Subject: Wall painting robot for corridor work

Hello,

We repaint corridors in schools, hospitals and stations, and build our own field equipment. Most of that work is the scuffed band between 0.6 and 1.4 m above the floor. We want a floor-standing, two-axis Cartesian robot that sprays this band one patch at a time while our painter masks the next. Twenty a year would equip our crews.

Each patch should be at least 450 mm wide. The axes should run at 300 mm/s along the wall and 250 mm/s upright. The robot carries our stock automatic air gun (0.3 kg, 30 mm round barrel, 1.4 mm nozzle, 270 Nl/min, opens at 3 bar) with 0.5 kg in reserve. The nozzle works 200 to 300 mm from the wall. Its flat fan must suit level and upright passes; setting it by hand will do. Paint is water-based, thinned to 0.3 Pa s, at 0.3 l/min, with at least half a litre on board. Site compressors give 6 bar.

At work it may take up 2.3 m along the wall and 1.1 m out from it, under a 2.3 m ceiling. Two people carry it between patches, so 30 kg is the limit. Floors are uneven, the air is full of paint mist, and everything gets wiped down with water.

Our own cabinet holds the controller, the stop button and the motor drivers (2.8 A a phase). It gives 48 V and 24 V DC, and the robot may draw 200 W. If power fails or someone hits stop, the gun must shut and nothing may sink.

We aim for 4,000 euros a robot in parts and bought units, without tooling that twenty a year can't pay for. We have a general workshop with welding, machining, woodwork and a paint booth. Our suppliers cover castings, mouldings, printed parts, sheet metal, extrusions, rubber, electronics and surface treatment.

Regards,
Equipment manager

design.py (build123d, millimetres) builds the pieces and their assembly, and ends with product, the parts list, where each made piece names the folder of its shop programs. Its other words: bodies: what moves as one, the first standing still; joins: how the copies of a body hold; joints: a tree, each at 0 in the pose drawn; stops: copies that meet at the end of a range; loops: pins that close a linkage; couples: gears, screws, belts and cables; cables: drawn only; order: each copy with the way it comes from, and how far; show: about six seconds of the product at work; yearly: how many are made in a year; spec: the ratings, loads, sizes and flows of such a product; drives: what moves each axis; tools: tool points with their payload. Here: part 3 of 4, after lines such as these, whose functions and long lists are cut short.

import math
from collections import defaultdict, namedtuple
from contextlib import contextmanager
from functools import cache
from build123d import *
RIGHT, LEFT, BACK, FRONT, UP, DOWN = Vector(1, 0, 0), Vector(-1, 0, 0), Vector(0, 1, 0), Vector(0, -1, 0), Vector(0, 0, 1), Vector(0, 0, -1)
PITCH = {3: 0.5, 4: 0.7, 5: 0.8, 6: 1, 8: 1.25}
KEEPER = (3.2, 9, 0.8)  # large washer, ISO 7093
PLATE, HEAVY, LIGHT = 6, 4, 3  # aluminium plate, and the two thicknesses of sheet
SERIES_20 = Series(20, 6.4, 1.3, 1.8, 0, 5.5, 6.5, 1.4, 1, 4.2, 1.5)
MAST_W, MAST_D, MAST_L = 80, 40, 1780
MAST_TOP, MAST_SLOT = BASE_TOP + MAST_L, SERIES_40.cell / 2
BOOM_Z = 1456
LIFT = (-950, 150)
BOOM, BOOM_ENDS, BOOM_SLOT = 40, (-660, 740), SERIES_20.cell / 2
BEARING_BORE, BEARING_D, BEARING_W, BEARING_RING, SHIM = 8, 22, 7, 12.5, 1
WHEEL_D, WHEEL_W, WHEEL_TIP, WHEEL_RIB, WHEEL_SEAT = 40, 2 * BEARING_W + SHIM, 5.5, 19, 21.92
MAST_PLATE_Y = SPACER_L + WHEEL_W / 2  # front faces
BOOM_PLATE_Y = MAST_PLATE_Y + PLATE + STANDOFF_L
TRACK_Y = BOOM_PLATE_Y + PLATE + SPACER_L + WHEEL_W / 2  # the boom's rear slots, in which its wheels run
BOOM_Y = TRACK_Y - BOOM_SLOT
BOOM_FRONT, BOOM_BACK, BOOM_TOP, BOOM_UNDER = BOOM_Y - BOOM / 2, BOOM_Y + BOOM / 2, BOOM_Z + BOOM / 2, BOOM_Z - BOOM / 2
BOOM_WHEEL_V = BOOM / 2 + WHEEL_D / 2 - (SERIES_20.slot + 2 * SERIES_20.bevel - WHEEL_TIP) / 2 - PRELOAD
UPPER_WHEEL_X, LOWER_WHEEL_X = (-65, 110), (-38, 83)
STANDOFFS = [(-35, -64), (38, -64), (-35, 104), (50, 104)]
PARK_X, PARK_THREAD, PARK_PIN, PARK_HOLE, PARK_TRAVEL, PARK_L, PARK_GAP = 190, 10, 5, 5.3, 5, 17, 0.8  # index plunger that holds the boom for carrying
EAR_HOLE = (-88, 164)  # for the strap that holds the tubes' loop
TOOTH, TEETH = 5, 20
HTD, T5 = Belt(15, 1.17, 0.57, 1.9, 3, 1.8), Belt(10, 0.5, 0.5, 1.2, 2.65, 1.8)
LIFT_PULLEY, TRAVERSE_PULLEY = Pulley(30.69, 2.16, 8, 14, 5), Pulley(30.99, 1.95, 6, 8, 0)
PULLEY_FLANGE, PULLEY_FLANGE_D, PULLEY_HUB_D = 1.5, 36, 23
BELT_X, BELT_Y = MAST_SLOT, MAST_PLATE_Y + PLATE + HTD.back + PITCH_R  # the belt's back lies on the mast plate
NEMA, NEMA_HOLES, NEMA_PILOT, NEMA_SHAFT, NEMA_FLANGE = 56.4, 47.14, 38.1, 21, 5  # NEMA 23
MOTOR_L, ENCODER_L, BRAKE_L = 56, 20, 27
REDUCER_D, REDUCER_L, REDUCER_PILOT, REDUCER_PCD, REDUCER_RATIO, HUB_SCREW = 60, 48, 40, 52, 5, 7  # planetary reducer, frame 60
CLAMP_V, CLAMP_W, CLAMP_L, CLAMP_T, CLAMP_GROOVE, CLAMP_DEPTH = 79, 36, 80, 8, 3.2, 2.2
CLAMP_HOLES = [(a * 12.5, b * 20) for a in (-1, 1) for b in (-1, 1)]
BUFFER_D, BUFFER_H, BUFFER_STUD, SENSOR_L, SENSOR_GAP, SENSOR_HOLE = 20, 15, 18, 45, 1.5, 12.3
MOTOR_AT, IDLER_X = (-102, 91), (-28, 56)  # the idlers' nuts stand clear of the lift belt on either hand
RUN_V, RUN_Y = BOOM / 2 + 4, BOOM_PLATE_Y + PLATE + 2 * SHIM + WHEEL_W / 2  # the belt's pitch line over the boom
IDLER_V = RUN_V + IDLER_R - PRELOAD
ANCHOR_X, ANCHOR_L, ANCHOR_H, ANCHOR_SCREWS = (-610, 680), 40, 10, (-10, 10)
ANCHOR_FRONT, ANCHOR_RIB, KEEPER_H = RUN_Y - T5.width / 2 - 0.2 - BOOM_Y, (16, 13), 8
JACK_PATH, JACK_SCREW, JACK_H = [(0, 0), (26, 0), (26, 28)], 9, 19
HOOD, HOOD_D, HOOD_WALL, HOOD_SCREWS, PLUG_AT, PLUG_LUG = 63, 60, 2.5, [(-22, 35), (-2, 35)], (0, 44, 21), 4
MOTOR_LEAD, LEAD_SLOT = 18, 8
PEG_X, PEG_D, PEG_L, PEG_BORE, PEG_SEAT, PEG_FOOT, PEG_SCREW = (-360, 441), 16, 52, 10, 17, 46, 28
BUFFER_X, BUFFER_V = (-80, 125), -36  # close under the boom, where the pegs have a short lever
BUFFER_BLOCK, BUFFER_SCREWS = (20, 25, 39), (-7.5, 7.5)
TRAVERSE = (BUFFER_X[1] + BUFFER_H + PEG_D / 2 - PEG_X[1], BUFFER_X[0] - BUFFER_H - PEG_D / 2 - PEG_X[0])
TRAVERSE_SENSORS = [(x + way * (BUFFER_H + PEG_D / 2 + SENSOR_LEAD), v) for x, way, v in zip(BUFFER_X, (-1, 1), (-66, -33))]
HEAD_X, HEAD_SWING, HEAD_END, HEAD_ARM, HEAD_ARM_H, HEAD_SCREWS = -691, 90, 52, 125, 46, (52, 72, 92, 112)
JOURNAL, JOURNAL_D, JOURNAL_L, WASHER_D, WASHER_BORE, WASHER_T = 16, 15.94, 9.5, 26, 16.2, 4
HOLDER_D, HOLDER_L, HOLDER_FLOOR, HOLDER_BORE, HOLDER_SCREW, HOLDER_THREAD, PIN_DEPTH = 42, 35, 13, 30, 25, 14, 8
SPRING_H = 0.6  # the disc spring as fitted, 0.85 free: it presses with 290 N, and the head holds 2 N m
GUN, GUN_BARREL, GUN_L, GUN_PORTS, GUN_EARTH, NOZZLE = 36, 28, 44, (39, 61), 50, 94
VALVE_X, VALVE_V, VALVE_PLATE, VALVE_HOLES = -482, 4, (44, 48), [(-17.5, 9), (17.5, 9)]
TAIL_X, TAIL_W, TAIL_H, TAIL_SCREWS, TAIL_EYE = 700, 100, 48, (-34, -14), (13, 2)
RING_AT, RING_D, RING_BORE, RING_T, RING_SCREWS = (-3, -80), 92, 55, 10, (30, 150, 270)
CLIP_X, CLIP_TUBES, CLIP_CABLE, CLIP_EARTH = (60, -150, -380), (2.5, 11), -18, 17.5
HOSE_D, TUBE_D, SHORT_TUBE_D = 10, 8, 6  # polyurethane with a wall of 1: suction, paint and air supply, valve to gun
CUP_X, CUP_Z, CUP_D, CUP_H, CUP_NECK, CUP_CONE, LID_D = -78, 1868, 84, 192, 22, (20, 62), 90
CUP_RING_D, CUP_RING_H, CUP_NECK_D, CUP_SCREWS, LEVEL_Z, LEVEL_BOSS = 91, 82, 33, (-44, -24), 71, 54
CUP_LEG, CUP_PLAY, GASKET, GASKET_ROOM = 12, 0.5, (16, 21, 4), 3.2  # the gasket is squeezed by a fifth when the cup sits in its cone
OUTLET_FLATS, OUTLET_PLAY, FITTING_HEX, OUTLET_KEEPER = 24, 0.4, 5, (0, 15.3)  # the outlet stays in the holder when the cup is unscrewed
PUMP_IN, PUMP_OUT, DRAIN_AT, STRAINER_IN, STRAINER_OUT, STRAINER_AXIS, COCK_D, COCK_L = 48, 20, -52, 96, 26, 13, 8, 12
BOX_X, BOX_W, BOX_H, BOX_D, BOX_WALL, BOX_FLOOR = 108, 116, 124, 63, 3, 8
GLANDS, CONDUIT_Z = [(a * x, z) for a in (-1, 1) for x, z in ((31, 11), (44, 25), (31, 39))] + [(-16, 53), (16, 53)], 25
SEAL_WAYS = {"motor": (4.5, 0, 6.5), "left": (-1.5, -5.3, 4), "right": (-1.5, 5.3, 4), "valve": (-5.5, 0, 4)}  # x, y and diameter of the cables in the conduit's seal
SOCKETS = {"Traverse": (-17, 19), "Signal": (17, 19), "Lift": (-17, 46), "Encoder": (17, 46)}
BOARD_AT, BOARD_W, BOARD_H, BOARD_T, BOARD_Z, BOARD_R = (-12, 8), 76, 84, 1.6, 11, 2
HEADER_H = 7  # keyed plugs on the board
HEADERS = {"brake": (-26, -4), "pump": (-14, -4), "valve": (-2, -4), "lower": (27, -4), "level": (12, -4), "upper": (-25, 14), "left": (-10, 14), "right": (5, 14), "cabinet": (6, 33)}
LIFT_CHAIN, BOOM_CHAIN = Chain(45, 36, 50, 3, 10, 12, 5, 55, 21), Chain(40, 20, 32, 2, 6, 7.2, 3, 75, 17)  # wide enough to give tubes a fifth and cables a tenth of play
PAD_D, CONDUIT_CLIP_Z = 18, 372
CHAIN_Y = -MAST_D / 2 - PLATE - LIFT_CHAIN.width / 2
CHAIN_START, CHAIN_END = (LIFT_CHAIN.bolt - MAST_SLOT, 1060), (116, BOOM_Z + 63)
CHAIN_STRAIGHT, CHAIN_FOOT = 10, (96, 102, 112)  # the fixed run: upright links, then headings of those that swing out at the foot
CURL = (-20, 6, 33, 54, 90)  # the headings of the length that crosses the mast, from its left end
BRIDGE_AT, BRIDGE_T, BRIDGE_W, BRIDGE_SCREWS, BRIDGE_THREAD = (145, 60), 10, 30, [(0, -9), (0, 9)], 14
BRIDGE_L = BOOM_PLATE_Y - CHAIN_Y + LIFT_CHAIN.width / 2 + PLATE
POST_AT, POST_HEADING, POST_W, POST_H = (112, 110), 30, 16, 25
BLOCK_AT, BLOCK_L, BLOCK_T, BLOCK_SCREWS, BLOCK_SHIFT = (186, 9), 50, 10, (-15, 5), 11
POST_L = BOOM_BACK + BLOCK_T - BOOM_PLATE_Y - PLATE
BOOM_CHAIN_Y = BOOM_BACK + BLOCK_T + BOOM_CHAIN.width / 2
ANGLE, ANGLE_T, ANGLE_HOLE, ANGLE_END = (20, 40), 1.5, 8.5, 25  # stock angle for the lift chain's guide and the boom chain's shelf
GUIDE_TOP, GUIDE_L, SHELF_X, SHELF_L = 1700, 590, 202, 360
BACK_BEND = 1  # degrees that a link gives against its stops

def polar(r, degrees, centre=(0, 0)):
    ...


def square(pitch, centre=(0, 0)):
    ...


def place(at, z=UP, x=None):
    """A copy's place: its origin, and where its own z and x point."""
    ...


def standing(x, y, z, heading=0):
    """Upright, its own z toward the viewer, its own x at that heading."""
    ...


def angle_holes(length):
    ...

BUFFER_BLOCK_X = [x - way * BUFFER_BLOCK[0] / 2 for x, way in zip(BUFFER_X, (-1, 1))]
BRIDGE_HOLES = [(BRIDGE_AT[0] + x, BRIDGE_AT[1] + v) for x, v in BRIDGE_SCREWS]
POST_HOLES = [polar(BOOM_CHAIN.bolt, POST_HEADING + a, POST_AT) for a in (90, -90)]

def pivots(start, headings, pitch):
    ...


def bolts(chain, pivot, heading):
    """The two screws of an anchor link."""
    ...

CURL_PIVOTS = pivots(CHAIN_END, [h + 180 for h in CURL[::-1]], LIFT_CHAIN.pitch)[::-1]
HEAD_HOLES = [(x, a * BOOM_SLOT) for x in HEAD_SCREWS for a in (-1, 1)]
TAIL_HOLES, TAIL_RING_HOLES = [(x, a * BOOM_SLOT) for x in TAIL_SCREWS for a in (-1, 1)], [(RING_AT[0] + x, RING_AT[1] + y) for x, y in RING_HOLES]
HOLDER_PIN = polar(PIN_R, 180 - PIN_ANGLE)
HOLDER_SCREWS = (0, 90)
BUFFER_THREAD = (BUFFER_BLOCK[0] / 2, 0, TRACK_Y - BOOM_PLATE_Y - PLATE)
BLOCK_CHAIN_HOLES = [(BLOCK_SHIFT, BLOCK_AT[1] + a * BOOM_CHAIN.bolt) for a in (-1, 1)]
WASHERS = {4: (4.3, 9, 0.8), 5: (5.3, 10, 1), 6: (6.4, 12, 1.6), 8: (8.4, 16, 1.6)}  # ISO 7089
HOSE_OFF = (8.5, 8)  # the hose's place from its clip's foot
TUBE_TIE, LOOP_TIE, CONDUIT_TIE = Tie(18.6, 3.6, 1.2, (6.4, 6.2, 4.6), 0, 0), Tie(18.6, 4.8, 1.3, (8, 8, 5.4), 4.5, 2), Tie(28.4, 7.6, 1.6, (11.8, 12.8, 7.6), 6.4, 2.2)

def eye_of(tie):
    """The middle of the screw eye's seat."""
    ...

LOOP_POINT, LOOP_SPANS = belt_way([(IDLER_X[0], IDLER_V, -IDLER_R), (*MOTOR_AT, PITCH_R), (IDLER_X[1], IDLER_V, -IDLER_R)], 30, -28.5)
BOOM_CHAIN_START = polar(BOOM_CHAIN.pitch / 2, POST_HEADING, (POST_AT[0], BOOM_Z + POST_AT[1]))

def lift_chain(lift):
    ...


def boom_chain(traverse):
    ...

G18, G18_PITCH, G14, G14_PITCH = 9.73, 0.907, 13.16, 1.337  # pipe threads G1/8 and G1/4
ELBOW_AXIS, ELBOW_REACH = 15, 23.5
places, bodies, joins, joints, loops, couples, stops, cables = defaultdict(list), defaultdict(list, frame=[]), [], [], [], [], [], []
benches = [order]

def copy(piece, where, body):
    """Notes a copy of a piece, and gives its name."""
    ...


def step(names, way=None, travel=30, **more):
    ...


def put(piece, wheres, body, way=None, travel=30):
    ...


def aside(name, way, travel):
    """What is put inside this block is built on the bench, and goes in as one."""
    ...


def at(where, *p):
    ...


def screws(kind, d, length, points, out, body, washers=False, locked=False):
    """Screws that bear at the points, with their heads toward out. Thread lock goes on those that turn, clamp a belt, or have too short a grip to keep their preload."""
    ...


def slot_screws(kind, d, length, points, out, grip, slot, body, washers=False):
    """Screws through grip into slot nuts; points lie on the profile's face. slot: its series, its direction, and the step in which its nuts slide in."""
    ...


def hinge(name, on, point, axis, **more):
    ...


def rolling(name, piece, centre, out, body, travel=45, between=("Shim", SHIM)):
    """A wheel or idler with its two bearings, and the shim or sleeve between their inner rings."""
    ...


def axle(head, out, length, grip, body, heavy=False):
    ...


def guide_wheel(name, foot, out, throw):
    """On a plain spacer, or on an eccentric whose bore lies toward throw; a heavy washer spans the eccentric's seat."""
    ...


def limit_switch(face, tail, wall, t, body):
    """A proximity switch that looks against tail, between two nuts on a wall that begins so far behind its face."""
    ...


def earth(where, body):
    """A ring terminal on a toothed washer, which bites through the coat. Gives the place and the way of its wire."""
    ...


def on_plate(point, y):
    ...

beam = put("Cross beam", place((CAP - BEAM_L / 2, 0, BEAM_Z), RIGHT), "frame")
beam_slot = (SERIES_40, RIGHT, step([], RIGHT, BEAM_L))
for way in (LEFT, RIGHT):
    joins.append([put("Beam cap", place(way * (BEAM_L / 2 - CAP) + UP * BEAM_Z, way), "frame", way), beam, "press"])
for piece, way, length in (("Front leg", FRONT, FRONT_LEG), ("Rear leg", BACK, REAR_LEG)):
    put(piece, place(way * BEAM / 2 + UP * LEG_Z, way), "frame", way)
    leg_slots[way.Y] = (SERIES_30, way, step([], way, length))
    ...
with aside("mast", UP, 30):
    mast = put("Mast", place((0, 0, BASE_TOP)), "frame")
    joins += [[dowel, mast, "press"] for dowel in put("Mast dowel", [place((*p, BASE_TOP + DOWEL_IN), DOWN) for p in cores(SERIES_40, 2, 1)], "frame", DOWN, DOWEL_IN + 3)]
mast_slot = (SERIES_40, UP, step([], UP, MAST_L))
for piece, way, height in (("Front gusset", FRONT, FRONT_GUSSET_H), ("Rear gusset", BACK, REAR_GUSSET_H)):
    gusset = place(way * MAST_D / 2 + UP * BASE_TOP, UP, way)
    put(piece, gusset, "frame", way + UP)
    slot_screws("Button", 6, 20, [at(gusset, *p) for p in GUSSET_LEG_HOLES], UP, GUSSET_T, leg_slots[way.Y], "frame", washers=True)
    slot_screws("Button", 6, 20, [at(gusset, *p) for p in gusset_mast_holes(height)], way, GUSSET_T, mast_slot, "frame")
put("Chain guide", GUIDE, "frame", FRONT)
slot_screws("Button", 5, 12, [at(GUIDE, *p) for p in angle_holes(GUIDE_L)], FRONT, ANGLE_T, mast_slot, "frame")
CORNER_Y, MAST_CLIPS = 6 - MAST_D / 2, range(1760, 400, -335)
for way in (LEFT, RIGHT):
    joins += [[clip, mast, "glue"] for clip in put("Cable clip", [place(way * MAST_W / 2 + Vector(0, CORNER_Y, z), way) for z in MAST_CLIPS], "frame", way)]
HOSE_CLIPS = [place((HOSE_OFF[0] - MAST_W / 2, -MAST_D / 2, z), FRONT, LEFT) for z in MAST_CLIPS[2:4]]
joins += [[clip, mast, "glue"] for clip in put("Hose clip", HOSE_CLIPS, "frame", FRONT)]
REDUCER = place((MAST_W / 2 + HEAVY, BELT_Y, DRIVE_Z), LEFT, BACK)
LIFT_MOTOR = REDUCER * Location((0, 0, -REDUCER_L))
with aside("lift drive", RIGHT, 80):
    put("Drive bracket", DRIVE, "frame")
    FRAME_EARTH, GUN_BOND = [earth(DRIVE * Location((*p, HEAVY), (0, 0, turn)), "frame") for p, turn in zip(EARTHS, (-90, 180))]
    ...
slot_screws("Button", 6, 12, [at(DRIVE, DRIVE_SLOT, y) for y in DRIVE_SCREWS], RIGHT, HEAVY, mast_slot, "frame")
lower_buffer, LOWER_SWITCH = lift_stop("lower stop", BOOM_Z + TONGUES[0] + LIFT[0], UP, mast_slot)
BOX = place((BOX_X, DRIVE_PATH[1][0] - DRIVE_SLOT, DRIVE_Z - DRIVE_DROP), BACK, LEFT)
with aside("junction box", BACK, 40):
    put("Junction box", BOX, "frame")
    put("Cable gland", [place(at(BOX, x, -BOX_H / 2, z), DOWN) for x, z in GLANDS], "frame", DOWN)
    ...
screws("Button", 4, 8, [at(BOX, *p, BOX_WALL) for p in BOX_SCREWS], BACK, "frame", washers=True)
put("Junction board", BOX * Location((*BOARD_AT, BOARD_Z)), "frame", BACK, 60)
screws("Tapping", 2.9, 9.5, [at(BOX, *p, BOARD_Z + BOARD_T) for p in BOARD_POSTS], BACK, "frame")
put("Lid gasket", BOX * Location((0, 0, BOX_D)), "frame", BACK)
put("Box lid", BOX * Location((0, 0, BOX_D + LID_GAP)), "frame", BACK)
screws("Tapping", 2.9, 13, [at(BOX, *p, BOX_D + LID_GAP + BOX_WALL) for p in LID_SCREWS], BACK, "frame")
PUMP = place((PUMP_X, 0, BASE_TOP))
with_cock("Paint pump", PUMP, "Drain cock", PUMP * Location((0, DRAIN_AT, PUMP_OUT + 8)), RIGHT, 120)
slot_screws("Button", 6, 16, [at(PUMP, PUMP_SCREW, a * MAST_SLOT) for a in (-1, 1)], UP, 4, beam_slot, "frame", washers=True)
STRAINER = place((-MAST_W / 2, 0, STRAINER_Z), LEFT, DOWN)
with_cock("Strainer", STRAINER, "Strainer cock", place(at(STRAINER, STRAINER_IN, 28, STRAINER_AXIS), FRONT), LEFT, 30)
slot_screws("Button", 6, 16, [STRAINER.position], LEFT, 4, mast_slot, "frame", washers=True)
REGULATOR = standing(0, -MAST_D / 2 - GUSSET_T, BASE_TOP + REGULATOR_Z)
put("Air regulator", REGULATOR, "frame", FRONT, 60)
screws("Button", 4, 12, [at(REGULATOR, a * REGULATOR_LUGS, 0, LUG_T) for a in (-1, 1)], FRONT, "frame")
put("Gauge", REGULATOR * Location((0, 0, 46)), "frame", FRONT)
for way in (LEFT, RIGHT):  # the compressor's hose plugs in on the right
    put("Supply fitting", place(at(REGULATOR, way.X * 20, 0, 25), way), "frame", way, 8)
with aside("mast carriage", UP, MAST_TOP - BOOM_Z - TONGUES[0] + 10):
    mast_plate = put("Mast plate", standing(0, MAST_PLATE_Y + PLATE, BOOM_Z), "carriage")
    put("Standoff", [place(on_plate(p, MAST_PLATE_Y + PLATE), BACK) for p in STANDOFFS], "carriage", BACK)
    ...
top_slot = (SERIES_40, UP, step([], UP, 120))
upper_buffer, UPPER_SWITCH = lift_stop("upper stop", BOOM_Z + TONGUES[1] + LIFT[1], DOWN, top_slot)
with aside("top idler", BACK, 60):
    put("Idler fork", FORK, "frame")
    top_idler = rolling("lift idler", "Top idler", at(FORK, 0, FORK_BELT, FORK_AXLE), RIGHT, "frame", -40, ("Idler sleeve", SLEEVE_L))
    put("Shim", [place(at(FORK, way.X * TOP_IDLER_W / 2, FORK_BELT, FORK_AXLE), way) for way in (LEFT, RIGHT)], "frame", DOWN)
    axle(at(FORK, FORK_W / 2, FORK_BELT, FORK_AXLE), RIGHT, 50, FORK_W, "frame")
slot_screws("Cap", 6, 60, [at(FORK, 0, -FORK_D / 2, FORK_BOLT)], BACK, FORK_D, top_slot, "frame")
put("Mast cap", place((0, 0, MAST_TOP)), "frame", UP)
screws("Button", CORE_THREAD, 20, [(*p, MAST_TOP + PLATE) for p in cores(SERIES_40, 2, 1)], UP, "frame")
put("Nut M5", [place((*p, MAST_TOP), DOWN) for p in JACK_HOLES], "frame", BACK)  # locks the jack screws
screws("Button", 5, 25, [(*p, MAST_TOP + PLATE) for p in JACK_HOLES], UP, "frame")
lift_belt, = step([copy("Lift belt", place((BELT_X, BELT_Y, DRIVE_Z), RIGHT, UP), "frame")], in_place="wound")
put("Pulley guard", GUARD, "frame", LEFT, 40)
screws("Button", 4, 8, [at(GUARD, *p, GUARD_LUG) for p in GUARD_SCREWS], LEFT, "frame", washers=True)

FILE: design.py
CLAMP = standing(BELT_X, MAST_PLATE_Y + PLATE + HTD.back + HTD.land + CLAMP_T, BOOM_Z + CLAMP_V)
belt_clamp = put("Belt clamp", CLAMP, "carriage")
benches[-1][-1]["path"] = [[0, 16, 0], [0, 0, -30], [90, 0, 0]]
screws("Cap", 4, 16, [at(CLAMP, *p) for p in CLAMP_HOLES], BACK, "carriage", locked=True)

# Boom plate with the traverse drive
PLATE_BACK = BOOM_PLATE_Y + PLATE
groove = Vector(LOOP_POINT(TOOTH * math.ceil(sum(LOOP_SPANS[:2]) / TOOTH + 3), 0)) - Vector(MOTOR_AT)
GROOVE = Vector(groove.X, 0, groove.Y).normalized()  # one of the pulley's grooves meets a tooth of the belt
TRAVERSE_MOTOR = place(on_plate(MOTOR_AT, BOOM_PLATE_Y), BACK)
HOOD_AT = standing(*on_plate(MOTOR_AT, BOOM_PLATE_Y))
PLATE_CLIPS, traverse_buffers = [(112, -68), (2, -52), (-78, -112)], []
with aside("boom carriage", BACK, 120):
    boom_plate = put("Boom plate", standing(0, PLATE_BACK, BOOM_Z), "carriage")
    for x, way in zip(BUFFER_BLOCK_X, (LEFT, RIGHT)):
        block = place(on_plate((x, BUFFER_V), PLATE_BACK), BACK, way)
        put("Buffer block", block, "carriage", BACK)
        screws("Button", 5, 45, [at(block, 0, v, BUFFER_BLOCK[2]) for v in BUFFER_SCREWS], BACK, "carriage")
        traverse_buffers.append(put("Buffer", place(at(block, *BUFFER_THREAD), way), "carriage", way, BUFFER_STUD + 3))
    sensing = TRACK_Y - PEG_D / 2 - SENSOR_GAP
    for p in TRAVERSE_SENSORS:
        limit_switch(on_plate(p, sensing), FRONT, sensing - PLATE_BACK, PLATE, "carriage")
    for k, (a, x) in enumerate((a, x) for a, row in ((1, UPPER_WHEEL_X), (-1, LOWER_WHEEL_X)) for x in row):
        wheel = guide_wheel(f"boom wheel {k + 1}", on_plate((x, a * BOOM_WHEEL_V), PLATE_BACK), BACK, RIGHT if a < 0 else None)
        couples.append({"follows": f"boom wheel {k + 1}", "drive": "traverse", "between": [wheel, "Boom-1"], "friction": True})
    for k, x in enumerate(IDLER_X):
        for n in (0, 1):
            put("Shim", place(on_plate((x, IDLER_V), PLATE_BACK + n * SHIM), BACK), "carriage", BACK)
        idler = rolling(f"traverse idler {k + 1}", "Idler", on_plate((x, IDLER_V), RUN_Y), BACK, "carriage")
        axle(on_plate((x, IDLER_V), RUN_Y + WHEEL_W / 2), BACK, 35, WHEEL_W + 2 * SHIM + PLATE, "carriage")
        couples.append({"follows": f"traverse idler {k + 1}", "drive": "traverse", "between": [idler, "Traverse belt-1"], "friction": True})
    with aside("traverse motor", FRONT, 40):
        traverse_flange, _, traverse_shaft = step([copy("Traverse motor flange", TRAVERSE_MOTOR, "carriage"), copy("Traverse motor stator", TRAVERSE_MOTOR, "carriage"),
                                                   copy("Traverse motor shaft", place(TRAVERSE_MOTOR.position, BACK, GROOVE), "traverse pulley")])
        hub = place(on_plate(MOTOR_AT, RUN_Y - T5.width / 2 - 1 - PULLEY_FLANGE - TRAVERSE_PULLEY.hub), BACK, GROOVE)
        traverse_pulley = put("Traverse pulley", hub, "traverse pulley", BACK)
        screws("Set", 4, 6, [at(hub, 3.5 + 6, 0, TRAVERSE_PULLEY.hub / 2)], GROOVE, "traverse pulley")  # on the shaft's flat
        screws("Set", 4, 6, [at(hub, 0, TRAVERSE_PULLEY.bore / 2 + 6, TRAVERSE_PULLEY.hub / 2)], BACK.cross(GROOVE), "traverse pulley")
    screws("Cap", 5, 10, [at(TRAVERSE_MOTOR, *p, -NEMA_FLANGE) for p in square(NEMA_HOLES)], FRONT, "carriage")
    put("Motor hood", HOOD_AT, "carriage", FRONT, 70)
    screws("Tapping", 2.9, 13, [at(HOOD_AT, *p, -PLATE) for p in HOOD_SCREWS], BACK, "carriage")
    put("Motor plug", place(at(HOOD_AT, *PLUG_AT), RIGHT), "carriage", LEFT, 25)
    put("Socket nut", place(at(HOOD_AT, *PLUG_AT) + RIGHT * PLUG_LUG, RIGHT), "carriage", RIGHT, 16)
    joins += [[clip, boom_plate, "glue"] for clip in put("Cable clip", [place(on_plate(p, PLATE_BACK), BACK) for p in PLATE_CLIPS], "carriage", BACK)]
    PLUNGER = place(on_plate((PARK_X, 0), BOOM_FRONT - PARK_GAP - PARK_L), FRONT)
    with aside("parking plunger", FRONT, 20):
        plunger_body, plunger_pin = step([copy("Plunger body", PLUNGER, "carriage"), copy("Plunger pin", PLUNGER, "parking pin")])
        put("Plunger nut", place(on_plate((PARK_X, 0), BOOM_PLATE_Y), FRONT), "carriage", BACK, 20)
    put("Chain post", standing(*on_plate(POST_AT, PLATE_BACK + POST_L), POST_HEADING), "carriage", BACK)
    screws("Cap", 4, 16, [on_plate(p, BOOM_PLATE_Y) for p in POST_HOLES], FRONT, "carriage")
screws("Button", 6, 16, [on_plate(p, PLATE_BACK) for p in STANDOFFS], BACK, "carriage")
put("Chain bridge", standing(*on_plate(BRIDGE_AT, BOOM_PLATE_Y)), "carriage", FRONT)
screws("Button", 5, 16, [on_plate(p, PLATE_BACK) for p in BRIDGE_HOLES], BACK, "carriage")
put("Chain plate", standing(0, BOOM_PLATE_Y - BRIDGE_L, BOOM_Z), "carriage", FRONT)
screws("Button", 5, 16, [on_plate(p, BOOM_PLATE_Y - BRIDGE_L - PLATE) for p in BRIDGE_HOLES], FRONT, "carriage")

# Boom
boom = put("Boom", place((BOOM_ENDS[0], BOOM_Y, BOOM_Z), RIGHT), "boom", LEFT, 950)
left_slot, right_slot = [(SERIES_20, RIGHT, step([], way, 760)) for way in (LEFT, RIGHT)]
for x, way in zip(BOOM_ENDS, (LEFT, RIGHT)):
    joins.append([put("Boom cap", place((x, BOOM_Y, BOOM_Z), way), "boom", way, 12), boom, "press"])
pegs = []
for x, way, slot in zip(PEG_X, (LEFT, RIGHT), (left_slot, right_slot)):
    foot = place((x, TRACK_Y, BOOM_UNDER), DOWN, way)
    put("Peg foot", foot, "boom", DOWN)
    slot_screws("Button", 5, 8, [at(foot, PEG_SCREW, 0)], DOWN, LIGHT, slot, "boom")
    pegs.append(put("Stop peg", foot * Location((0, 0, LIGHT)), "boom", DOWN))
    slot_screws("Cap", 5, 25, [foot.position], DOWN, LIGHT + PEG_SEAT, slot, "boom")
JACK = place((BOOM_ENDS[0] + JACK_PATH[1][0], BOOM_Y, BOOM_TOP), UP, LEFT)
put("Jack bracket", JACK, "boom", UP)
slot_screws("Button", 5, 8, [at(JACK, JACK_SCREW, a * BOOM_SLOT) for a in (-1, 1)], UP, LIGHT, left_slot, "boom")
with aside("tensioner", UP, 40):
    tensioner = put("Belt tensioner", place((ANCHOR_X[0], BOOM_Y, BOOM_TOP)), "boom")
    joins.append([put("Insert", place((ANCHOR_X[0] - ANCHOR_L / 2, BOOM_Y, BOOM_TOP + JACK_H), LEFT), "boom", LEFT, 10), tensioner, "press"])  # pressed in hot, so that the nylon fills its knurl
anchor = put("Belt anchor", place((ANCHOR_X[1], BOOM_Y, BOOM_TOP)), "boom", UP)
for x, slot in zip(ANCHOR_X, (left_slot, right_slot)):
    slot_screws("Button", 5, 16, [(x + a, TRACK_Y, BOOM_TOP) for a in ANCHOR_SCREWS], UP, ANCHOR_H, slot, "boom", washers=True)
traverse_belt, = step([copy("Traverse belt", standing(0, RUN_Y, BOOM_Z), "boom")], in_place="wound")
belt_loop, = step([copy("Traverse belt loop", standing(0, RUN_Y, BOOM_Z), "carriage")], in_place="wound")
keepers = [Vector(x, BOOM_Y + ANCHOR_FRONT, BOOM_TOP + KEEPER_H) for x in ANCHOR_X]
put("Keeper washer", [place(p, FRONT) for p in keepers], "boom", FRONT)
screws("Tapping", 2.9, 9.5, [p + FRONT * KEEPER[2] for p in keepers], FRONT, "boom")
put("Nut M5", place((ANCHOR_X[0] - ANCHOR_L / 2, BOOM_Y, BOOM_TOP + JACK_H), LEFT), "boom", UP)  # locks the jack screw
screws("Hexagon", 5, 40, [at(JACK, JACK_PATH[1][0], 0, JACK_H)], LEFT, "boom")
BLOCK = standing(BLOCK_AT[0] - BLOCK_SHIFT, BOOM_BACK + BLOCK_T, BOOM_Z)
put("Chain block", BLOCK, "boom", BACK)
slot_screws("Button", 5, 16, [at(BLOCK, x, -BOOM_SLOT, BLOCK_T) for x in BLOCK_SCREWS], BACK, BLOCK_T, right_slot, "boom")
SHELF = place((SHELF_X, BOOM_BACK, BOOM_Z - BOOM_SLOT + ANGLE_HOLE), RIGHT, DOWN)
put("Chain shelf", SHELF, "boom", BACK)
slot_screws("Button", 5, 8, [at(SHELF, *p) for p in angle_holes(SHELF_L)], BACK, ANGLE_T, right_slot, "boom", washers=True)
put("Tube clip", [place((x, BOOM_BACK, BOOM_Z), BACK, LEFT) for x in CLIP_X], "boom", BACK)
slot_screws("Button", 5, 12, [(x, BOOM_BACK, BOOM_Z - BOOM_SLOT) for x in CLIP_X], BACK, PLATE, left_slot, "boom", washers=True)

# Tail
TAIL = standing(TAIL_X, BOOM_FRONT, BOOM_Z)
with aside("tail", FRONT, 30):
    put("Tail plate", TAIL, "boom")
    put("Tail ring", TAIL * Location((*RING_AT, PLATE)), "boom", FRONT)
    screws("Tapping", 2.9, 13, [at(TAIL, *p) for p in TAIL_RING_HOLES], BACK, "boom")
slot_screws("Button", 5, 12, [at(TAIL, *p) for p in TAIL_HOLES], FRONT, PLATE, right_slot, "boom")

# Valve
VALVE = standing(VALVE_X, BOOM_FRONT - PLATE, BOOM_Z + VALVE_V)
put("Valve plate", standing(VALVE_X, BOOM_FRONT, BOOM_Z), "boom", FRONT)
slot_screws("Countersunk", 5, 12, [(VALVE_X, BOOM_FRONT, BOOM_Z + a * BOOM_SLOT) for a in (-1, 1)], FRONT, PLATE, left_slot, "boom")
with aside("valve", FRONT, 30):
    step([copy("Valve body", VALVE, "boom"), copy("Valve coil", VALVE, "boom")])
    put("Tube fitting", place(at(VALVE, 0, 13.5, 9), UP), "boom", UP)
    put("Supply fitting", place(at(VALVE, -8, -13.5, 9), DOWN), "boom", DOWN)
    put("Silencer", place(at(VALVE, 8, -13.5, 9), DOWN), "boom", DOWN)
screws("Cap", 3, 22, [at(VALVE, *p, 18) for p in VALVE_HOLES], FRONT, "boom")

# Head
HEAD = standing(HEAD_X, BOOM_FRONT, BOOM_Z)
HOLDER = place(HEAD.position, BACK, LEFT)
SPRAY_GUN = HOLDER * Location((0, 0, HOLDER_FLOOR))
head_bracket = put("Head bracket", HEAD, "boom", FRONT)
slot_screws("Button", 5, 12, [at(HEAD, *p) for p in HEAD_HOLES], FRONT, PLATE, left_slot, "boom")
with aside("gun", BACK, 70):
    holder = put("Gun holder", HOLDER, "head")
    stop_pin = put("Stop pin", place(at(HOLDER, *HOLDER_PIN, PIN_DEPTH), FRONT), "head", FRONT)
    gun = put("Spray gun", SPRAY_GUN, "head", BACK)
    for a in HOLDER_SCREWS:
        out = at(HOLDER, *polar(1, a)) - HOLDER.position
        screws("Set", 5, 6, [at(HOLDER, *polar(HOLDER_BORE / 2 - 0.03 + 6, a), HOLDER_SCREW)], out, "head")
    put("Tube fitting", place(at(SPRAY_GUN, -GUN / 2, 0, GUN_PORTS[0]), RIGHT), "head", RIGHT)
    put("Tube elbow", place(at(SPRAY_GUN, -GUN / 2, 0, GUN_PORTS[1]), RIGHT, DOWN), "head", RIGHT)
    GUN_TERMINAL = earth(place(at(SPRAY_GUN, 0, GUN / 2, GUN_EARTH)), "head")
joins.append([stop_pin, holder, "press"])
friction_washer = put("Friction washer", HEAD * Location((0, 0, PLATE)), "head", FRONT)
put("Head disc", HEAD * Location((0, 0, PLATE + WASHER_T)), "head", FRONT)
put("Disc spring", HEAD * Location((0, 0, 2 * PLATE + WASHER_T)), "head", FRONT)
screws("Button", 6, 16, [at(HEAD, 0, 0, 2 * PLATE + WASHER_T + SPRING_H)], FRONT, "head", locked=True)

# Cup
CUP = place((CUP_X, 0, CUP_Z))
with aside("cup holder", LEFT, 30):
    put("Cup holder", CUP, "frame")
    put("Cup outlet", place(CUP.position, DOWN), "frame", DOWN, 25)
    put("Keeper washer", place(at(CUP, *OUTLET_KEEPER, -FITTING_HEX), DOWN), "frame", DOWN)
    screws("Tapping", 2.9, 9.5, [at(CUP, *OUTLET_KEEPER, -FITTING_HEX - KEEPER[2])], DOWN, "frame")
slot_screws("Button", 6, 25, [(-MAST_W / 2, 0, CUP_Z + z) for z in CUP_SCREWS], LEFT, CUP_LEG, top_slot, "frame", washers=True)
put("Cup gasket", CUP, "frame", UP, 90)
step([copy("Cup", CUP, "frame"), copy("Cup lid", CUP, "frame")], UP, 100)  # the lid screws off for filling, and is drawn without its thread
put("Level switch", place(at(CUP, 0, CUP_D / 2 + 0.8, LEVEL_Z), BACK), "frame", BACK)
put("Switch nut", place(at(CUP, 0, LEVEL_BOSS, LEVEL_Z), BACK), "frame", BACK, 40)


# Drag chains. The links snap together; their stops, and the combs of the end links to which cables and tubes are tied, are left out
def lay_chain(name, c, points, headings, y, on, anchors):
    """Snaps the links together one by one; on gives each link's body. Gives the way for the cables: the middle of each link."""
    for k, (p, heading, body) in enumerate(zip(points, headings, on)):
        where = standing(p[0], y, p[1], heading)
        link, = step([copy(f"{name} {'anchor' if k in anchors else 'link'}", where, body)], in_place="opened")
        if c is LIFT_CHAIN:
            joins.append([step([copy("Lift chain pins", where, body)], in_place="opened")[0], link, "press"])
        if k and body == on[k - 1]:
            joins.append([link, before, "linked"])  # pinned like the others, but lying still between two screwed links
        elif k:  # the links bend one way to the chain's least radius
            bend, most = headings[k - 1] - heading, 2 * math.degrees(math.asin(c.pitch / 2 / c.radius))
            hinge(body, on[k - 1], where.position, BACK, range=[-BACK_BEND - bend, most - bend], limp=True)
        before = link
    return [(body, Vector(m[0], y, m[1]), Vector(math.cos(math.radians(h)), 0, math.sin(math.radians(h)))) for p, h, body in zip(points, headings, on) for m in [polar(c.pitch / 2, h, p)]]


c = LIFT_CHAIN
swung = [*CHAIN_FOOT[:2], 90, CHAIN_FOOT[2]]

short = MAST_SLOT - CHAIN_START[0] - bolts(c, pivots((0, 0), [h + 180 for h in swung], c.pitch)[-1], swung[-1])[0][0]
swung[2] += math.degrees(math.asin(short / c.pitch))  # so that the lowest link's screw meets the mast's right slot
fixed = swung[::-1] + [90] * CHAIN_STRAIGHT
CHAIN_MOUTH = pivots(CHAIN_START, [h + 180 for h in fixed[::-1]], c.pitch)[-1]
headings = fixed + lift_chain(0)[1:]
points = pivots(CHAIN_MOUTH, headings, c.pitch)
held = (0, len(fixed) - 7, len(fixed) - 1)
LIFT_LINKS = [f"lift chain {k + 1}" for k in range(c.links + 1)]
feet = [Vector(p[0], -MAST_D / 2, p[1]) for k in held for p in bolts(c, points[k], headings[k])[:1]]
put("Chain pad", [place(p, FRONT) for p in feet], "frame", FRONT)
lift_way = lay_chain("Lift chain", c, points, headings, CHAIN_Y, ["frame"] * len(fixed) + LIFT_LINKS, (*held, len(headings) - 1))
slot_screws("Cap", 5, 60, feet, FRONT, PLATE + c.width - 5, mast_slot, "frame")
CONDUIT_CLIP = place((MAST_SLOT - eye_of(CONDUIT_TIE).Z, eye_of(CONDUIT_TIE).X - MAST_D / 2, CONDUIT_CLIP_Z), RIGHT, FRONT)
put("Conduit tie", CONDUIT_CLIP, "frame", FRONT)
slot_screws("Button", 6, 12, [at(CONDUIT_CLIP, eye_of(CONDUIT_TIE))], FRONT, CONDUIT_TIE.eye_t, mast_slot, "frame")


def round_tubes(point, way):
    way = Vector(way).normalized()
    return Location(Plane(point, x_dir=RIGHT - RIGHT.dot(way) * way, z_dir=RIGHT.cross(way)))


TUBE_TIES = [round_tubes((2, -120, 285), (0.45, 0.1, 1)), round_tubes((19, -104, 343), (0.2, 0.35, 1))]
CARRIAGE_TIE = round_tubes((192, 4, 1516), (-0.15, 0.3, 1))
EAR_TIE = place(on_plate(EAR_HOLE, PLATE_BACK), RIGHT, BACK) * Location(-eye_of(LOOP_TIE))
put("Loop tie", EAR_TIE, "carriage", BACK)
screws("Button", 4, 8, [on_plate(EAR_HOLE, PLATE_BACK + LOOP_TIE.eye_t)], BACK, "carriage")
TIED = {"frame": {"suction": (-3.1, 0, -3.1), "paint": (5.4, 0, -0.3), "air": (-0.3, 0, 5.4), "earth": (5.8, 0, 5.8)},  # places in a tie
        "carriage": {"paint": (3.6, 0, -4), "air": (3.6, 0, 4), "valve": (-4, 0, 0), "earth": (-7, 0, 3.5)}}
step([*[copy("Tube tie", where, "frame") for where in TUBE_TIES], copy("Tube tie", CARRIAGE_TIE, "carriage")], in_place="tied")  # they hang on the tubes
CURL_Y = CHAIN_Y - c.width - 2 * PLATE
ends = bolts(c, CHAIN_END, -90)
for p, way in zip(ends, (RIGHT, LEFT)):
    put("Chain pad", place((p[0], CHAIN_Y - c.width / 2, p[1]), FRONT), "carriage", UP)
    loops.append({"between": [LIFT_LINKS[-1], "carriage"], "at": [p[0], CHAIN_Y, p[1]], "axis": list(BACK)})
curl_way = lay_chain("Lift chain", c, CURL_PIVOTS, CURL, CURL_Y, ["carriage"] * len(CURL), (0, len(CURL) - 1))
screws("Cap", 5, 50, [(x, CURL_Y - c.width / 2 + 5, z) for x, z in bolts(c, CURL_PIVOTS[0], CURL[0])], FRONT, "carriage")
screws("Cap", 5, 120, [(x, CURL_Y - c.width / 2 + 5, z) for x, z in ends], FRONT, "carriage")
for piece, lift in (("Washer M5", 0), ("Lock nut M5", WASHERS[5][2])):
    put(piece, [place((x, CHAIN_Y + c.width / 2 + lift, z), BACK) for x, z in ends], "carriage", BACK, 15)

c = BOOM_CHAIN
headings = boom_chain(0)
points = pivots(polar(-c.pitch, POST_HEADING, BOOM_CHAIN_START), headings, c.pitch)
BOOM_LINKS = [f"boom chain {k + 1}" for k in range(c.links + 1)]
boom_way = lay_chain("Boom chain", c, points, headings, BOOM_CHAIN_Y, ["carriage"] + BOOM_LINKS, (0, len(headings) - 1))
screws("Cap", 3, 40, [on_plate(p, BOOM_CHAIN_Y + c.width / 2) for p in POST_HOLES], BACK, "carriage")
screws("Cap", 3, 40, [at(BLOCK, *p, -c.width) for p in BLOCK_CHAIN_HOLES], BACK, "boom")
loops += [{"between": [BOOM_LINKS[-1], "boom"], "at": list(at(BLOCK, *p, -c.width / 2)), "axis": list(BACK)} for p in BLOCK_CHAIN_HOLES]

# ---------------------------------------------------------------- motion

PER_MM = 360 / (TOOTH * TEETH)  # degrees of a pulley
joints[:0] = [{"name": "lift", "type": "slide", "on": "frame", "moves": "carriage", "at": [0, 0, BOOM_Z], "axis": list(UP), "range": list(LIFT)},
              {"name": "traverse", "type": "slide", "on": "carriage", "moves": "boom", "at": [0, BOOM_Y, BOOM_Z], "axis": list(RIGHT), "range": list(TRAVERSE)}]
joints.append({"name": "parking pin", "type": "slide", "on": "carriage", "moves": "parking pin", "at": list(PLUNGER.position), "axis": list(BACK), "range": [0, PARK_TRAVEL], "holds_by": [plunger_pin, plunger_body]})
hinge("head", "boom", HEAD.position, FRONT, range=[0, HEAD_SWING], holds_by=[friction_washer, head_bracket])
hinge("lift pulley", "frame", REDUCER.position, LEFT)
hinge("lift rotor", "frame", LIFT_MOTOR.position, LEFT)
hinge("traverse pulley", "carriage", TRAVERSE_MOTOR.position, BACK)
couples[:0] = [{"follows": "lift pulley", "drive": "lift", "ratio": PER_MM, "between": [lift_pulley, belt_clamp], "belt": lift_belt},
               {"follows": "lift rotor", "drive": "lift pulley", "ratio": REDUCER_RATIO, "between": [sun, output], "unit": True},
               {"follows": "lift idler", "drive": "lift pulley", "between": [top_idler, lift_pulley], "belt": lift_belt},
               {"follows": "traverse pulley", "drive": "traverse", "ratio": PER_MM, "between": [traverse_pulley, traverse_belt], "belt": belt_loop}]
stops += [{"joint": "lift", "at": end, "between": [mast_plate, buffer]} for end, buffer in zip(LIFT, (lower_buffer, upper_buffer))]
stops += [{"joint": "traverse", "at": end, "between": [peg, buffer]} for end, peg, buffer in zip(TRAVERSE[::-1], pegs, traverse_buffers)]
stops += [{"joint": "head", "at": end, "between": [stop_pin, head_bracket]} for end in (0, HEAD_SWING)]
stops.append({"joint": "parking pin", "at": PARK_TRAVEL, "between": [plunger_pin, plunger_body]})
SPEED = {"lift": 250, "traverse": 300}


def stroke(joint, start, end):
    lay, links = (lift_chain, LIFT_LINKS) if joint == "lift" else (boom_chain, BOOM_LINKS)
    count, rest, moves = math.ceil(abs(end - start) / 40), lay(0), []
    for k in range(1, count + 1):
        now = lay(value := start + (end - start) * k / count)
        bends = {link: round(now[n] - now[n + 1] - rest[n] + rest[n + 1], 2) for n, link in enumerate(links) if 0 < n < len(links) - 2}
        moves.append({"move": {joint: value, **bends}, "seconds": abs(end - start) / count / SPEED[joint], "steady": True})
    return moves


show = [*stroke("traverse", 0, 240), *stroke("lift", 0, -150), *stroke("traverse", 240, -275), *stroke("lift", -150, -300), *stroke("traverse", -275, 100),
        {"move": {"head": HEAD_SWING}, "seconds": 0.5}, *stroke("lift", -300, -850)]

# ---------------------------------------------------------------- cables and tubes

BLUE, CABLE = "#2468d0 plastic", "black rubber"
LIFT_LANES = {"motor": (-15.2, 0), "left": (-9.5, 0), "right": (-5, 0), "valve": (-0.5, 0), "earth": (0.3, -3.6), "air": (6, 0), "paint": (14.5, 0)}
BOOM_LANES = {"valve": (-9.4, 1.6), "earth": (-9.4, -2.2), "air": (-2.2, 0), "paint": (7.2, 0)}


def on(body, *points):
    """A stretch of a cable's way. A point that comes as (point, direction) keeps that direction."""
    return [(body, Vector(p[0]), Vector(p[1])) if isinstance(p, tuple) and len(p) == 2 else (body, Vector(p), None) for p in points]


def lead(d, finish, *stretches):
    way = [station for stretch in stretches for station in stretch]
    legs = [(b[1] - a[1]).normalized() for a, b in zip(way, way[1:])]
    means = [a + b for a, b in zip([legs[0], *legs], [*legs, legs[-1]])]
    cables.append({"d": d, "finish": finish, "through": [[body, list(p), list((given or mean).normalized())] for (body, p, given), mean in zip(way, means)]})


def lane(way, y, out):
    """Through a drag chain, so far behind its middle and so far toward the outside of its bend."""
    return [(body, p + BACK * y + along.cross(BACK) * out, along) for body, p, along in way]


def in_box(gland, header):
    """From a plug on the board out through a gland."""
    x, y = BOARD_AT[0] + HEADERS[header][0], BOARD_AT[1] + HEADERS[header][1]
    top = BOARD_Z + BOARD_T + HEADER_H
    return on("frame", (at(BOX, x, y, top), BACK), at(BOX, (3 * x + gland[0]) / 4, y - 19, top + 18)) + out_of_box(gland)


def out_of_box(gland):
    return on("frame", *[(at(BOX, gland[0], y - BOX_H / 2, gland[1]), DOWN) for y in (BOX_FLOOR + 4, -24)])


def from_socket(use):
    return on("frame", (at(BOX, BOX_W / 2 - BOX_WALL - 12, *SOCKETS[use]), RIGHT))


def in_seal(use):
    return SEAL_WAYS[use][0], CONDUIT_Z + SEAL_WAYS[use][1]


CONDUIT = [at(BOX, 0, -BOX_H / 2 - 26, CONDUIT_Z), (135, 112, 85), (200, 65, 22), (232, -30, 15), (196, -116, 30), (112, -142, 98), (66, -132, 174), (60, -96, 245), (54, -52, 310),
           CONDUIT_CLIP.position + DOWN * 12, CONDUIT_CLIP.position + UP * 24]


def in_conduit(use):
    x, y, _ = SEAL_WAYS[use]
    return on("frame", *[Vector(p) + Vector(-x, y, 0) for p in CONDUIT[1:]])


def beside_conduit(shift, first, last):
    return on("frame", *[Vector(p) + Vector(shift) for p in CONDUIT[first:last]])


def along_boom(v, d, sag=0):
    """Under the clips on the boom's rear face."""
    points = [((x, BOOM_BACK + d / 2 + 0.05, BOOM_Z + v), LEFT) for x in CLIP_X]
    between = [(((a + b) / 2, BOOM_BACK + d / 2 + 1, BOOM_Z + v - sag), LEFT) for a, b in zip(CLIP_X, CLIP_X[1:])]
    return on("boom", points[0], between[0], points[1], between[1], points[2])


def under_clip(k):
    x, v = PLATE_CLIPS[k]
    return [(on_plate((x + a, v), PLATE_BACK + 3.5), LEFT) for a in (10, -10)]


def tied(use, ties, body="frame"):
    """Through the ties that bundle the tubes."""
    return on(body, *[(at(tie, *TIED[body][use]), at(tie, 0, 1, 0) - tie.position) for tie in ties])


def over_carriage(use):
    """From the lift chain's end up the carriage's right side, in a loop behind the mast, and into the boom chain."""
    k = {"earth": -0.6, "valve": 0, "air": 1, "paint": 2}[use]
    y, out = LIFT_LANES[use]
    return (on("carriage", ((CHAIN_END[0] + out, CHAIN_Y + y, 1456), DOWN), (154 + 2 * k, -42 + 9 * k, 1418), (191 + 3 * k, -20 + 8 * k, 1458)) + tied(use, [CARRIAGE_TIE], "carriage") +
            on("carriage", (156 + 6 * k, 26 + 7 * k, 1580 + 3 * k), (92 + 4 * k, 76 + 6 * k, 1638 + 18 * k), (10, 140 + 7 * k, 1680 + 12 * k), (-54 - 4 * k, 110 + 7 * k, 1666 + 6 * k)) +
            [(body, p, -along) for body, p, along in tied(use, [EAR_TIE], "carriage")] + on("carriage", (-48 - 3 * k, 114 + 8 * k, 1566 - 2 * k), (25, 138 + 8 * k, 1534)))


# Rails, from the cabinet: 48 V 6 A to two stepper drivers, the lift's set to 2.8 A and the traverse's to 1.4 A, and 24 V 2 A to the junction board (fuse 2 A), which switches the brake (0.3 A), the valve (0.13 A) and the pump (0.63 A).
# The cabinet's stop button drops the contactor of both rails: the motors go dead, the brake closes, the valve vents the gun and the pump stops.
# The lift runs in closed loop, and its driver's ready contact lies in that contactor's circuit: a lag of 2 mm, a trip or a pulled plug closes the brake.
# The traverse runs open loop. Both axes home on their limit switches.
# Lift socket: lift motor, 4 x 0.75 mm2, 2.8 A. Its fifth pin is the cabinet's earth, 1.5 mm2 to a screw on the drive bracket. From a second screw there a wire runs through both chains to the gun, against static.
# Encoder socket: the lift's encoder, 5 V 0.1 A from its driver, and the pairs A and B.
# Traverse socket: traverse motor, 4 x 0.75 mm2, 1.4 A, through the conduit and the lift chain.
# Signal socket, to the board's plug "cabinet": 24 V, 0 V, brake, valve, pump, lift limits, traverse limits, paint level.
# Board's plugs: "brake", "valve" and "pump", two cores each; "lower" and "upper" (lift limits, in series), "left" and "right" (traverse limits, in series) and "level", three cores each.
# Pin 1 of every two-way and three-way plug is 24 V. "upper" and "right", which the switch before them feeds, have four-way plugs with one way empty, and fit none of those sockets.
lead(5, CABLE, from_socket("Signal"), on("frame", (at(BOX, 30, 24, 26), Vector(0.5, 0.7, 0.6)), (at(BOX, 12, 37, 40), Vector(1, 0, 0.4)), (at(BOX, BOARD_AT[0] + HEADERS["cabinet"][0], BOARD_AT[1] + HEADERS["cabinet"][1], BOARD_Z + BOARD_T + HEADER_H), FRONT)))
lead(6, CABLE, from_socket("Lift"), on("frame", at(BOX, -8, -20, 48)), out_of_box(GLANDS[2]), on("frame", (146, 108, 128), (148, 68, 160), (at(LIFT_MOTOR, 0, 0, 10 - MOTOR_L) + DOWN * NEMA / 2, UP)))
lead(3, "green plastic", on("frame", FRAME_EARTH, (FRAME_EARTH[0] + DOWN * 6, DOWN), ((46, 86, 174), BACK), (46, 122, 168), (54, 144, 154), ((74, 149, 142), RIGHT)), [(body, p, -way) for body, p, way in out_of_box(GLANDS[7])[::-1]],
     on("frame", (at(BOX, BOX_W / 2 - BOX_WALL - 12, SOCKETS["Lift"][0] - 4, SOCKETS["Lift"][1] + 3), LEFT)))
lead(4, CABLE, in_box(GLANDS[1], "brake"), on("frame", (170, 106, 112), (182, 72, 135), (183, 56, 195), (at(LIFT_MOTOR, 0, 0, -MOTOR_L - ENCODER_L - BRAKE_L / 2) + DOWN * 28, UP)))
lead(5, CABLE, from_socket("Encoder"), on("frame", at(BOX, -4, 4, 55)), out_of_box(GLANDS[6]), on("frame", (144, 138, 116), (160, 96, 122), (163, 62, 170), (at(LIFT_MOTOR, 0, 0, -MOTOR_L - ENCODER_L / 2) + DOWN * NEMA / 2, UP)))
lead(5, CABLE, in_box(GLANDS[0], "pump"), on("frame", (136, 80, 136), (150, 44, 148), (168, 14, 172), (at(PUMP, 29, 0, 52), LEFT)))
lead(4, CABLE, in_box(GLANDS[4], "lower"), on("frame", (42, 126, 146), (2, 125, 175), (-18, 112, 330), (LOWER_SWITCH, FRONT)))
lead(4, CABLE, in_box(GLANDS[5], "upper"), on("frame", (100, 136, 95)), beside_conduit((17, 6, 0), 2, 4), beside_conduit((15, 0, 10), 4, 6), beside_conduit((17, 2, 0), 6, 8), on("frame", (75, -42, 300), (66, -17, 355)),
     on("frame", *[((MAST_W / 2 + 3.5, CORNER_Y, z + a), UP) for z in MAST_CLIPS[::-1] for a in (-10, 10)], (50, -8, 1825), (52, 45, 1834), (36, 88, 1826), ((0, 106, 1808), LEFT), (UPPER_SWITCH, FRONT)))
lead(4, CABLE, in_box(GLANDS[3], "level"), on("frame", (104, 98, 88)), beside_conduit((-17, -4, -4), 2, 4), beside_conduit((-10, -12, -8), 4, 6), on("frame", (20, -160, 138), (-70, -138, 146), (-108, -92, 160), (-104, -52, 186), (-82, -32, 214), (-56, -24, 250), (-46, -17, 340)),
     on("frame", *[((-MAST_W / 2 - 3.5, CORNER_Y, z + a), UP) for z in MAST_CLIPS[::-1] for a in (-10, 10)], (-50, -22, 1800), (-65, -8, 1826), (-66, 26, 1838), (-68, 66, 1872), (-76, 108, 1915), (at(CUP, 0, CUP_D / 2 + 0.8 + SENSOR_L, LEVEL_Z), FRONT)))
lead(28, "black plastic", on("frame", (at(BOX, 0, -BOX_H / 2 - 7, CONDUIT_Z), DOWN), (CONDUIT[0], DOWN), *CONDUIT[1:-2], *[(p, UP) for p in CONDUIT[-2:]]))  # corrugated conduit, slit along its length, so that it drains at the floor
lead(6.5, CABLE, from_socket("Traverse"), on("frame", at(BOX, 20, -24, 24)), out_of_box(in_seal("motor")), in_conduit("motor"), lane(lift_way, *LIFT_LANES["motor"]),
     on("carriage", (138, -64, 1434), (172, -70, 1468), (172, -92, 1530), (143, -108, 1562)), [(body, p, -along) for body, p, along in curl_way[::-1]],
     on("carriage", (-88, -98, 1428), (-152, -52, 1448), (-182, 8, 1512), (-172, 48, 1574), (at(HOOD_AT, *PLUG_AT) + LEFT * 36, RIGHT)))
lead(4, CABLE, on("carriage", (at(HOOD_AT, *PLUG_AT) + RIGHT * 18, RIGHT), (at(HOOD_AT, HOOD / 2 + 16, 31, PLUG_AT[2]), DOWN), (at(HOOD_AT, NEMA / 2, MOTOR_LEAD, PLUG_AT[2]), LEFT)))
LEFT_SWITCH, RIGHT_SWITCH = [on_plate(p, sensing - SENSOR_L) for p in TRAVERSE_SENSORS]
lead(4, CABLE, in_box(in_seal("left"), "left"), in_conduit("left"), lane(lift_way, *LIFT_LANES["left"]),
     on("carriage", (110, -52, 1425), (118, 0, 1388), (143, 50, 1388), (142, 78, 1388), *under_clip(0), (on_plate((66, -52), PLATE_BACK + 3.5), LEFT), *under_clip(1),
        (on_plate((-32, -52), PLATE_BACK + 3.5), LEFT), (on_plate((-50, -80), PLATE_BACK + 3.5), DOWN), *under_clip(2), ((-96, 84.5, 1344), LEFT), (-110, 68, 1344), (-108, 42, 1352), (-107, 36, 1376), (LEFT_SWITCH, BACK)))
lead(4, CABLE, in_box(in_seal("right"), "right"), in_conduit("right"), lane(lift_way, *LIFT_LANES["right"]), on("carriage", (116, -46, 1422), (128, -10, 1398), (146, 24, 1412), (RIGHT_SWITCH, BACK)))
lead(4, CABLE, in_box(in_seal("valve"), "valve"), in_conduit("valve"), lane(lift_way, *LIFT_LANES["valve"]), over_carriage("valve"), lane(boom_way, *BOOM_LANES["valve"]), on("boom", ((152, 139.5, 1463), LEFT), (115, 131, 1450)), along_boom(CLIP_CABLE, 4, 5),
     on("boom", (-410, 118, 1428), (-400, 102, 1419), (-385, 86, 1420), (-390, 69, 1426), (at(VALVE, 66, -30, 9), LEFT)))
EARTH_BIGHT = [(-550, 126, 1477), (-578, 129, 1477), (-595, 146, 1471), ((-617, 180, 1440), LEFT), (-637, 161, 1458), (-650, 148, 1474)]  # slack behind the boom's end for the head's quarter turn
lead(2.2, CABLE, on("frame", GUN_BOND, (GUN_BOND[0] + FRONT * 8, FRONT), (52, -14, 226), (36, -74, 232), (8, -118, 244)), tied("earth", TUBE_TIES), on("frame", (35, -80, 388), (35, -50, 420)), lane(lift_way, *LIFT_LANES["earth"]), over_carriage("earth"), lane(boom_way, *BOOM_LANES["earth"]),
     on("boom", ((152, 139.5, 1467), LEFT), (118, 133, 1474)), along_boom(CLIP_EARTH, 2.2), on("boom", (-500, 125, 1476), *EARTH_BIGHT), on("head", (GUN_TERMINAL[0] + RIGHT * 12, LEFT), (GUN_TERMINAL[0], LEFT)))

# Paint: cup, strainer with its cock, pump, both chains, gun. At 0.3 l/min and 0.3 Pa s the suction hose loses 0.3 bar under 0.2 bar of head, and the pump works against
# 2.5 bar in 5.3 m of 6 mm bore, 0.2 bar of lift and 0.7 bar at the nozzle. Its bypass opens at 3.5 bar, so it runs on steadily while the gun is shut. Its drain cock lets off the pressure, and empties or rinses the line.
# Air: compressor, regulator, both chains, valve, gun. At 270 Nl/min a setting of 4.5 bar leaves 3.3 bar at the gun, and 6 bar leaves 5.1.
SUCTION_IN, SUCTION_OUT = [at(STRAINER, STRAINER_IN, 0, z) for z in (34, 22)], [at(STRAINER, STRAINER_OUT, y, STRAINER_AXIS) for y in (-9, -21)]
lead(HOSE_D, BLUE, on("frame", (at(CUP, 0, 0, -4), DOWN), (at(CUP, 0, 0, -24), DOWN), (-75, -24, 1760), (-67, -34, 1460), (-50, -34, 1262), *[(at(clip, HOSE_OFF[0], 0, HOSE_OFF[1]) + UP * a, DOWN) for clip in HOSE_CLIPS for a in (6, -6)],
                      (-36, -37, 590), (-8, -60, 475), (8, -76, 418)), [(body, p, -along) for body, p, along in tied("suction", TUBE_TIES[::-1])],
     on("frame", (-44, -118, 222), (-98, -98, 192), ((-126, -48, 176), BACK), *[(p, RIGHT) for p in SUCTION_IN]))
lead(HOSE_D, BLUE, on("frame", *[(p, BACK) for p in SUCTION_OUT], (-44, 62, 222), (0, 82, 178), ((68, 84, 164), RIGHT), *[(at(PUMP, 0, y, PUMP_IN), FRONT) for y in (44, 32)]))
lead(TUBE_D, BLUE, on("frame", *[(at(PUMP, 0, y, PUMP_OUT), BACK) for y in (32, 44)], ((78, 74, 149), LEFT), (0, 76, 150), (-70, 55, 150), (-100, -5, 156), (-92, -75, 168), (-48, -118, 194)), tied("paint", TUBE_TIES), on("frame", (26, -74, 385), (29, -42, 418)),
     lane(lift_way, *LIFT_LANES["paint"]), over_carriage("paint"), lane(boom_way, *BOOM_LANES["paint"]), on("boom", (120, 147, 1456)), along_boom(CLIP_TUBES[0], TUBE_D),
     on("boom", (-422, 133, 1440), (-484, 140, 1386), (-545, 148, 1450), (-487, 154, 1535), (-430, 160, 1465), (-462, 162, 1378), (-535, 162, 1344), (-622, 158, 1378)),
     on("head", *[(at(SPRAY_GUN, -GUN / 2 - ELBOW_AXIS, 0, GUN_PORTS[1]) + DOWN * z, UP) for z in (ELBOW_REACH, 6)]))
lead(TUBE_D, BLUE, on("frame", (at(REGULATOR, -24, 0, 25), LEFT), (at(REGULATOR, -41, 0, 25), LEFT), ((-72, -86, 196), FRONT), (-50, -132, 208)), tied("air", TUBE_TIES), on("frame", (24, -88, 385), (27, -55, 422)),
     lane(lift_way, *LIFT_LANES["air"]), over_carriage("air"), lane(boom_way, *BOOM_LANES["air"]), on("boom", ((145, 146, 1465), LEFT)), along_boom(CLIP_TUBES[1], TUBE_D),
     on("boom", (-490, 128, 1466), (-548, 130, 1425), (-540, 112, 1362), (-502, 76, 1368), (at(VALVE, -8, -34.5, 9), UP), (at(VALVE, -8, -17, 9), UP)))
lead(SHORT_TUBE_D, BLUE, on("boom", (at(VALVE, 0, 17, 9), UP), (at(VALVE, 0, 32.5, 9), UP), (-481, 74, 1565), (-506, 96, 1605), (-538, 120, 1560), (-552, 134, 1492), (-600, 136, 1458)),
     on("head", (at(SPRAY_GUN, -GUN / 2 - 19, 0, GUN_PORTS[0]), LEFT), (at(SPRAY_GUN, -GUN / 2 - 4, 0, GUN_PORTS[0]), LEFT)))

# ---------------------------------------------------------------- pieces

SILVER, BLACK, NYLON = "aluminium", "black paint", "black plastic"
PROFILE, ALUMINIUM, SHEET_ALUMINIUM, STEEL, BAR = "aluminium 6063-T6", "aluminium 6061-T6", "aluminium 5052-H32", "mild steel S235", "free-cutting steel 11SMnPb30"
MADE = {"Cross beam": (PROFILE, SILVER), "Front leg": (PROFILE, SILVER), "Rear leg": (PROFILE, SILVER), "Mast": (PROFILE, SILVER), "Boom": (PROFILE, SILVER),
        "Corner bracket": (SHEET_ALUMINIUM, SILVER), "Jack bracket": (STEEL, "zinc steel"), "Crossbar": (SHEET_ALUMINIUM, BLACK), "Drive bracket": (STEEL, BLACK),
        "Stop bracket": (STEEL, BLACK), "Peg foot": (STEEL, BLACK),
        "Front gusset": (ALUMINIUM, BLACK), "Rear gusset": (ALUMINIUM, BLACK), "Buffer block": (ALUMINIUM, "black anodised"), "Chain bridge": (ALUMINIUM, "black anodised"), "Chain plate": (ALUMINIUM, BLACK),
        "Mast plate": (ALUMINIUM, BLACK), "Boom plate": (ALUMINIUM, BLACK), "Mast cap": (ALUMINIUM, BLACK), "Chain pad": (ALUMINIUM, SILVER), "Head bracket": (ALUMINIUM, "black anodised"),
        "Head disc": (ALUMINIUM, "#8c8c8c paint"), "Valve plate": (ALUMINIUM, SILVER), "Tail plate": (ALUMINIUM, "#707070 paint"),
        "Wheel": ("acetal (POM)", NYLON), "Friction washer": ("acetal (POM)", NYLON), "Idler": (ALUMINIUM, SILVER), "Standoff": (ALUMINIUM, SILVER), "Gun holder": (ALUMINIUM, SILVER),
        "Wheel spacer": (BAR, "zinc steel"), "Eccentric": (BAR, "zinc steel"), "Stop peg": (BAR, BLACK),
        "Idler fork": (ALUMINIUM, SILVER), "Belt clamp": (ALUMINIUM, SILVER), "Chain post": (ALUMINIUM, SILVER), "Chain block": (ALUMINIUM, SILVER),
        "Belt anchor": ("PA12", "grey plastic"), "Belt tensioner": ("PA12", "grey plastic"), "Tail ring": ("PA12", NYLON), "Tube clip": ("PA12", NYLON), "Motor hood": ("PA12", NYLON),
        "Cup holder": ("PA12", NYLON), "Junction box": ("PA12", NYLON), "Box lid": ("PA12", NYLON), "Junction board": ("FR4", "green plastic"), "Pulley guard": ("PA12", NYLON),
        "Chain guide": (PROFILE, "black anodised"), "Chain shelf": (PROFILE, SILVER), "Lid gasket": ("foam", "black rubber")}


def thread(d, start, end, male=False, pitch=None):
    return {"male": male, "d": d, "pitch": pitch or PITCH[d], "from": list(start), "to": list(end)}


def bought(name, material, finish, grams, *threads, **more):
    return {"bought": name, "material": material, "finish": finish, "grams": grams, **({"threads": list(threads)} if threads else {}), **more}


def pipe(start, end, male=False):
    return thread(G18, start, end, male, G18_PITCH)


LIFT_UNIT = "NEMA 23 closed-loop stepper motor 56 x 56, 1.2 N m, 2.8 A, with encoder of 1000 lines and spring-applied brake 1 N m 24 V"
TRAVERSE_UNIT = "NEMA 23 stepper motor 56 x 56, 1.2 N m, 2.8 A, D shaft 8"
REDUCER_UNIT = "planetary gearbox 5:1, frame 60, for NEMA 23, keyed shaft 14, 16 N m"
BIG_CHAIN, SMALL_CHAIN = "drag chain 28 x 38 inside, pitch 45, R 55", "drag chain 16 x 24 inside, pitch 40, R 75"
VALVE_UNIT, CUP_UNIT = "pneumatic solenoid valve 3/2, G1/8, 24 V DC 3 W, closed at rest", "gravity paint cup 600 ml with vented lid, outlet M16 x 1.5"
T5_BELT = "timing belt T5, 10 wide, high-flex steel cords, open, 1.6 m long"
PUMP_UNIT = "diaphragm paint pump 24 V 15 W, 0.3 l/min, with bypass valve at 3.5 bar, pressure switch at 4.5 bar and drain cock"
STRAINER_UNIT, PLUNGER_UNIT = "in-line paint strainer with shut-off cock, 10 mm push-in", "index plunger M10 x 1, pin 5, with rest position"
CONDUIT_UNIT = "conduit fitting M25 x 1.5 for 28 mm, with four-hole sealing insert"
pieces = {name: {"folder": name.lower().replace(" ", "_"), "material": material, "finish": finish} for name, (material, finish) in MADE.items()}
pieces |= {
    "Bearing inner ring": {"bought": "BEARING 608"}, "Bearing outer ring": {"bought": "BEARING 608"},
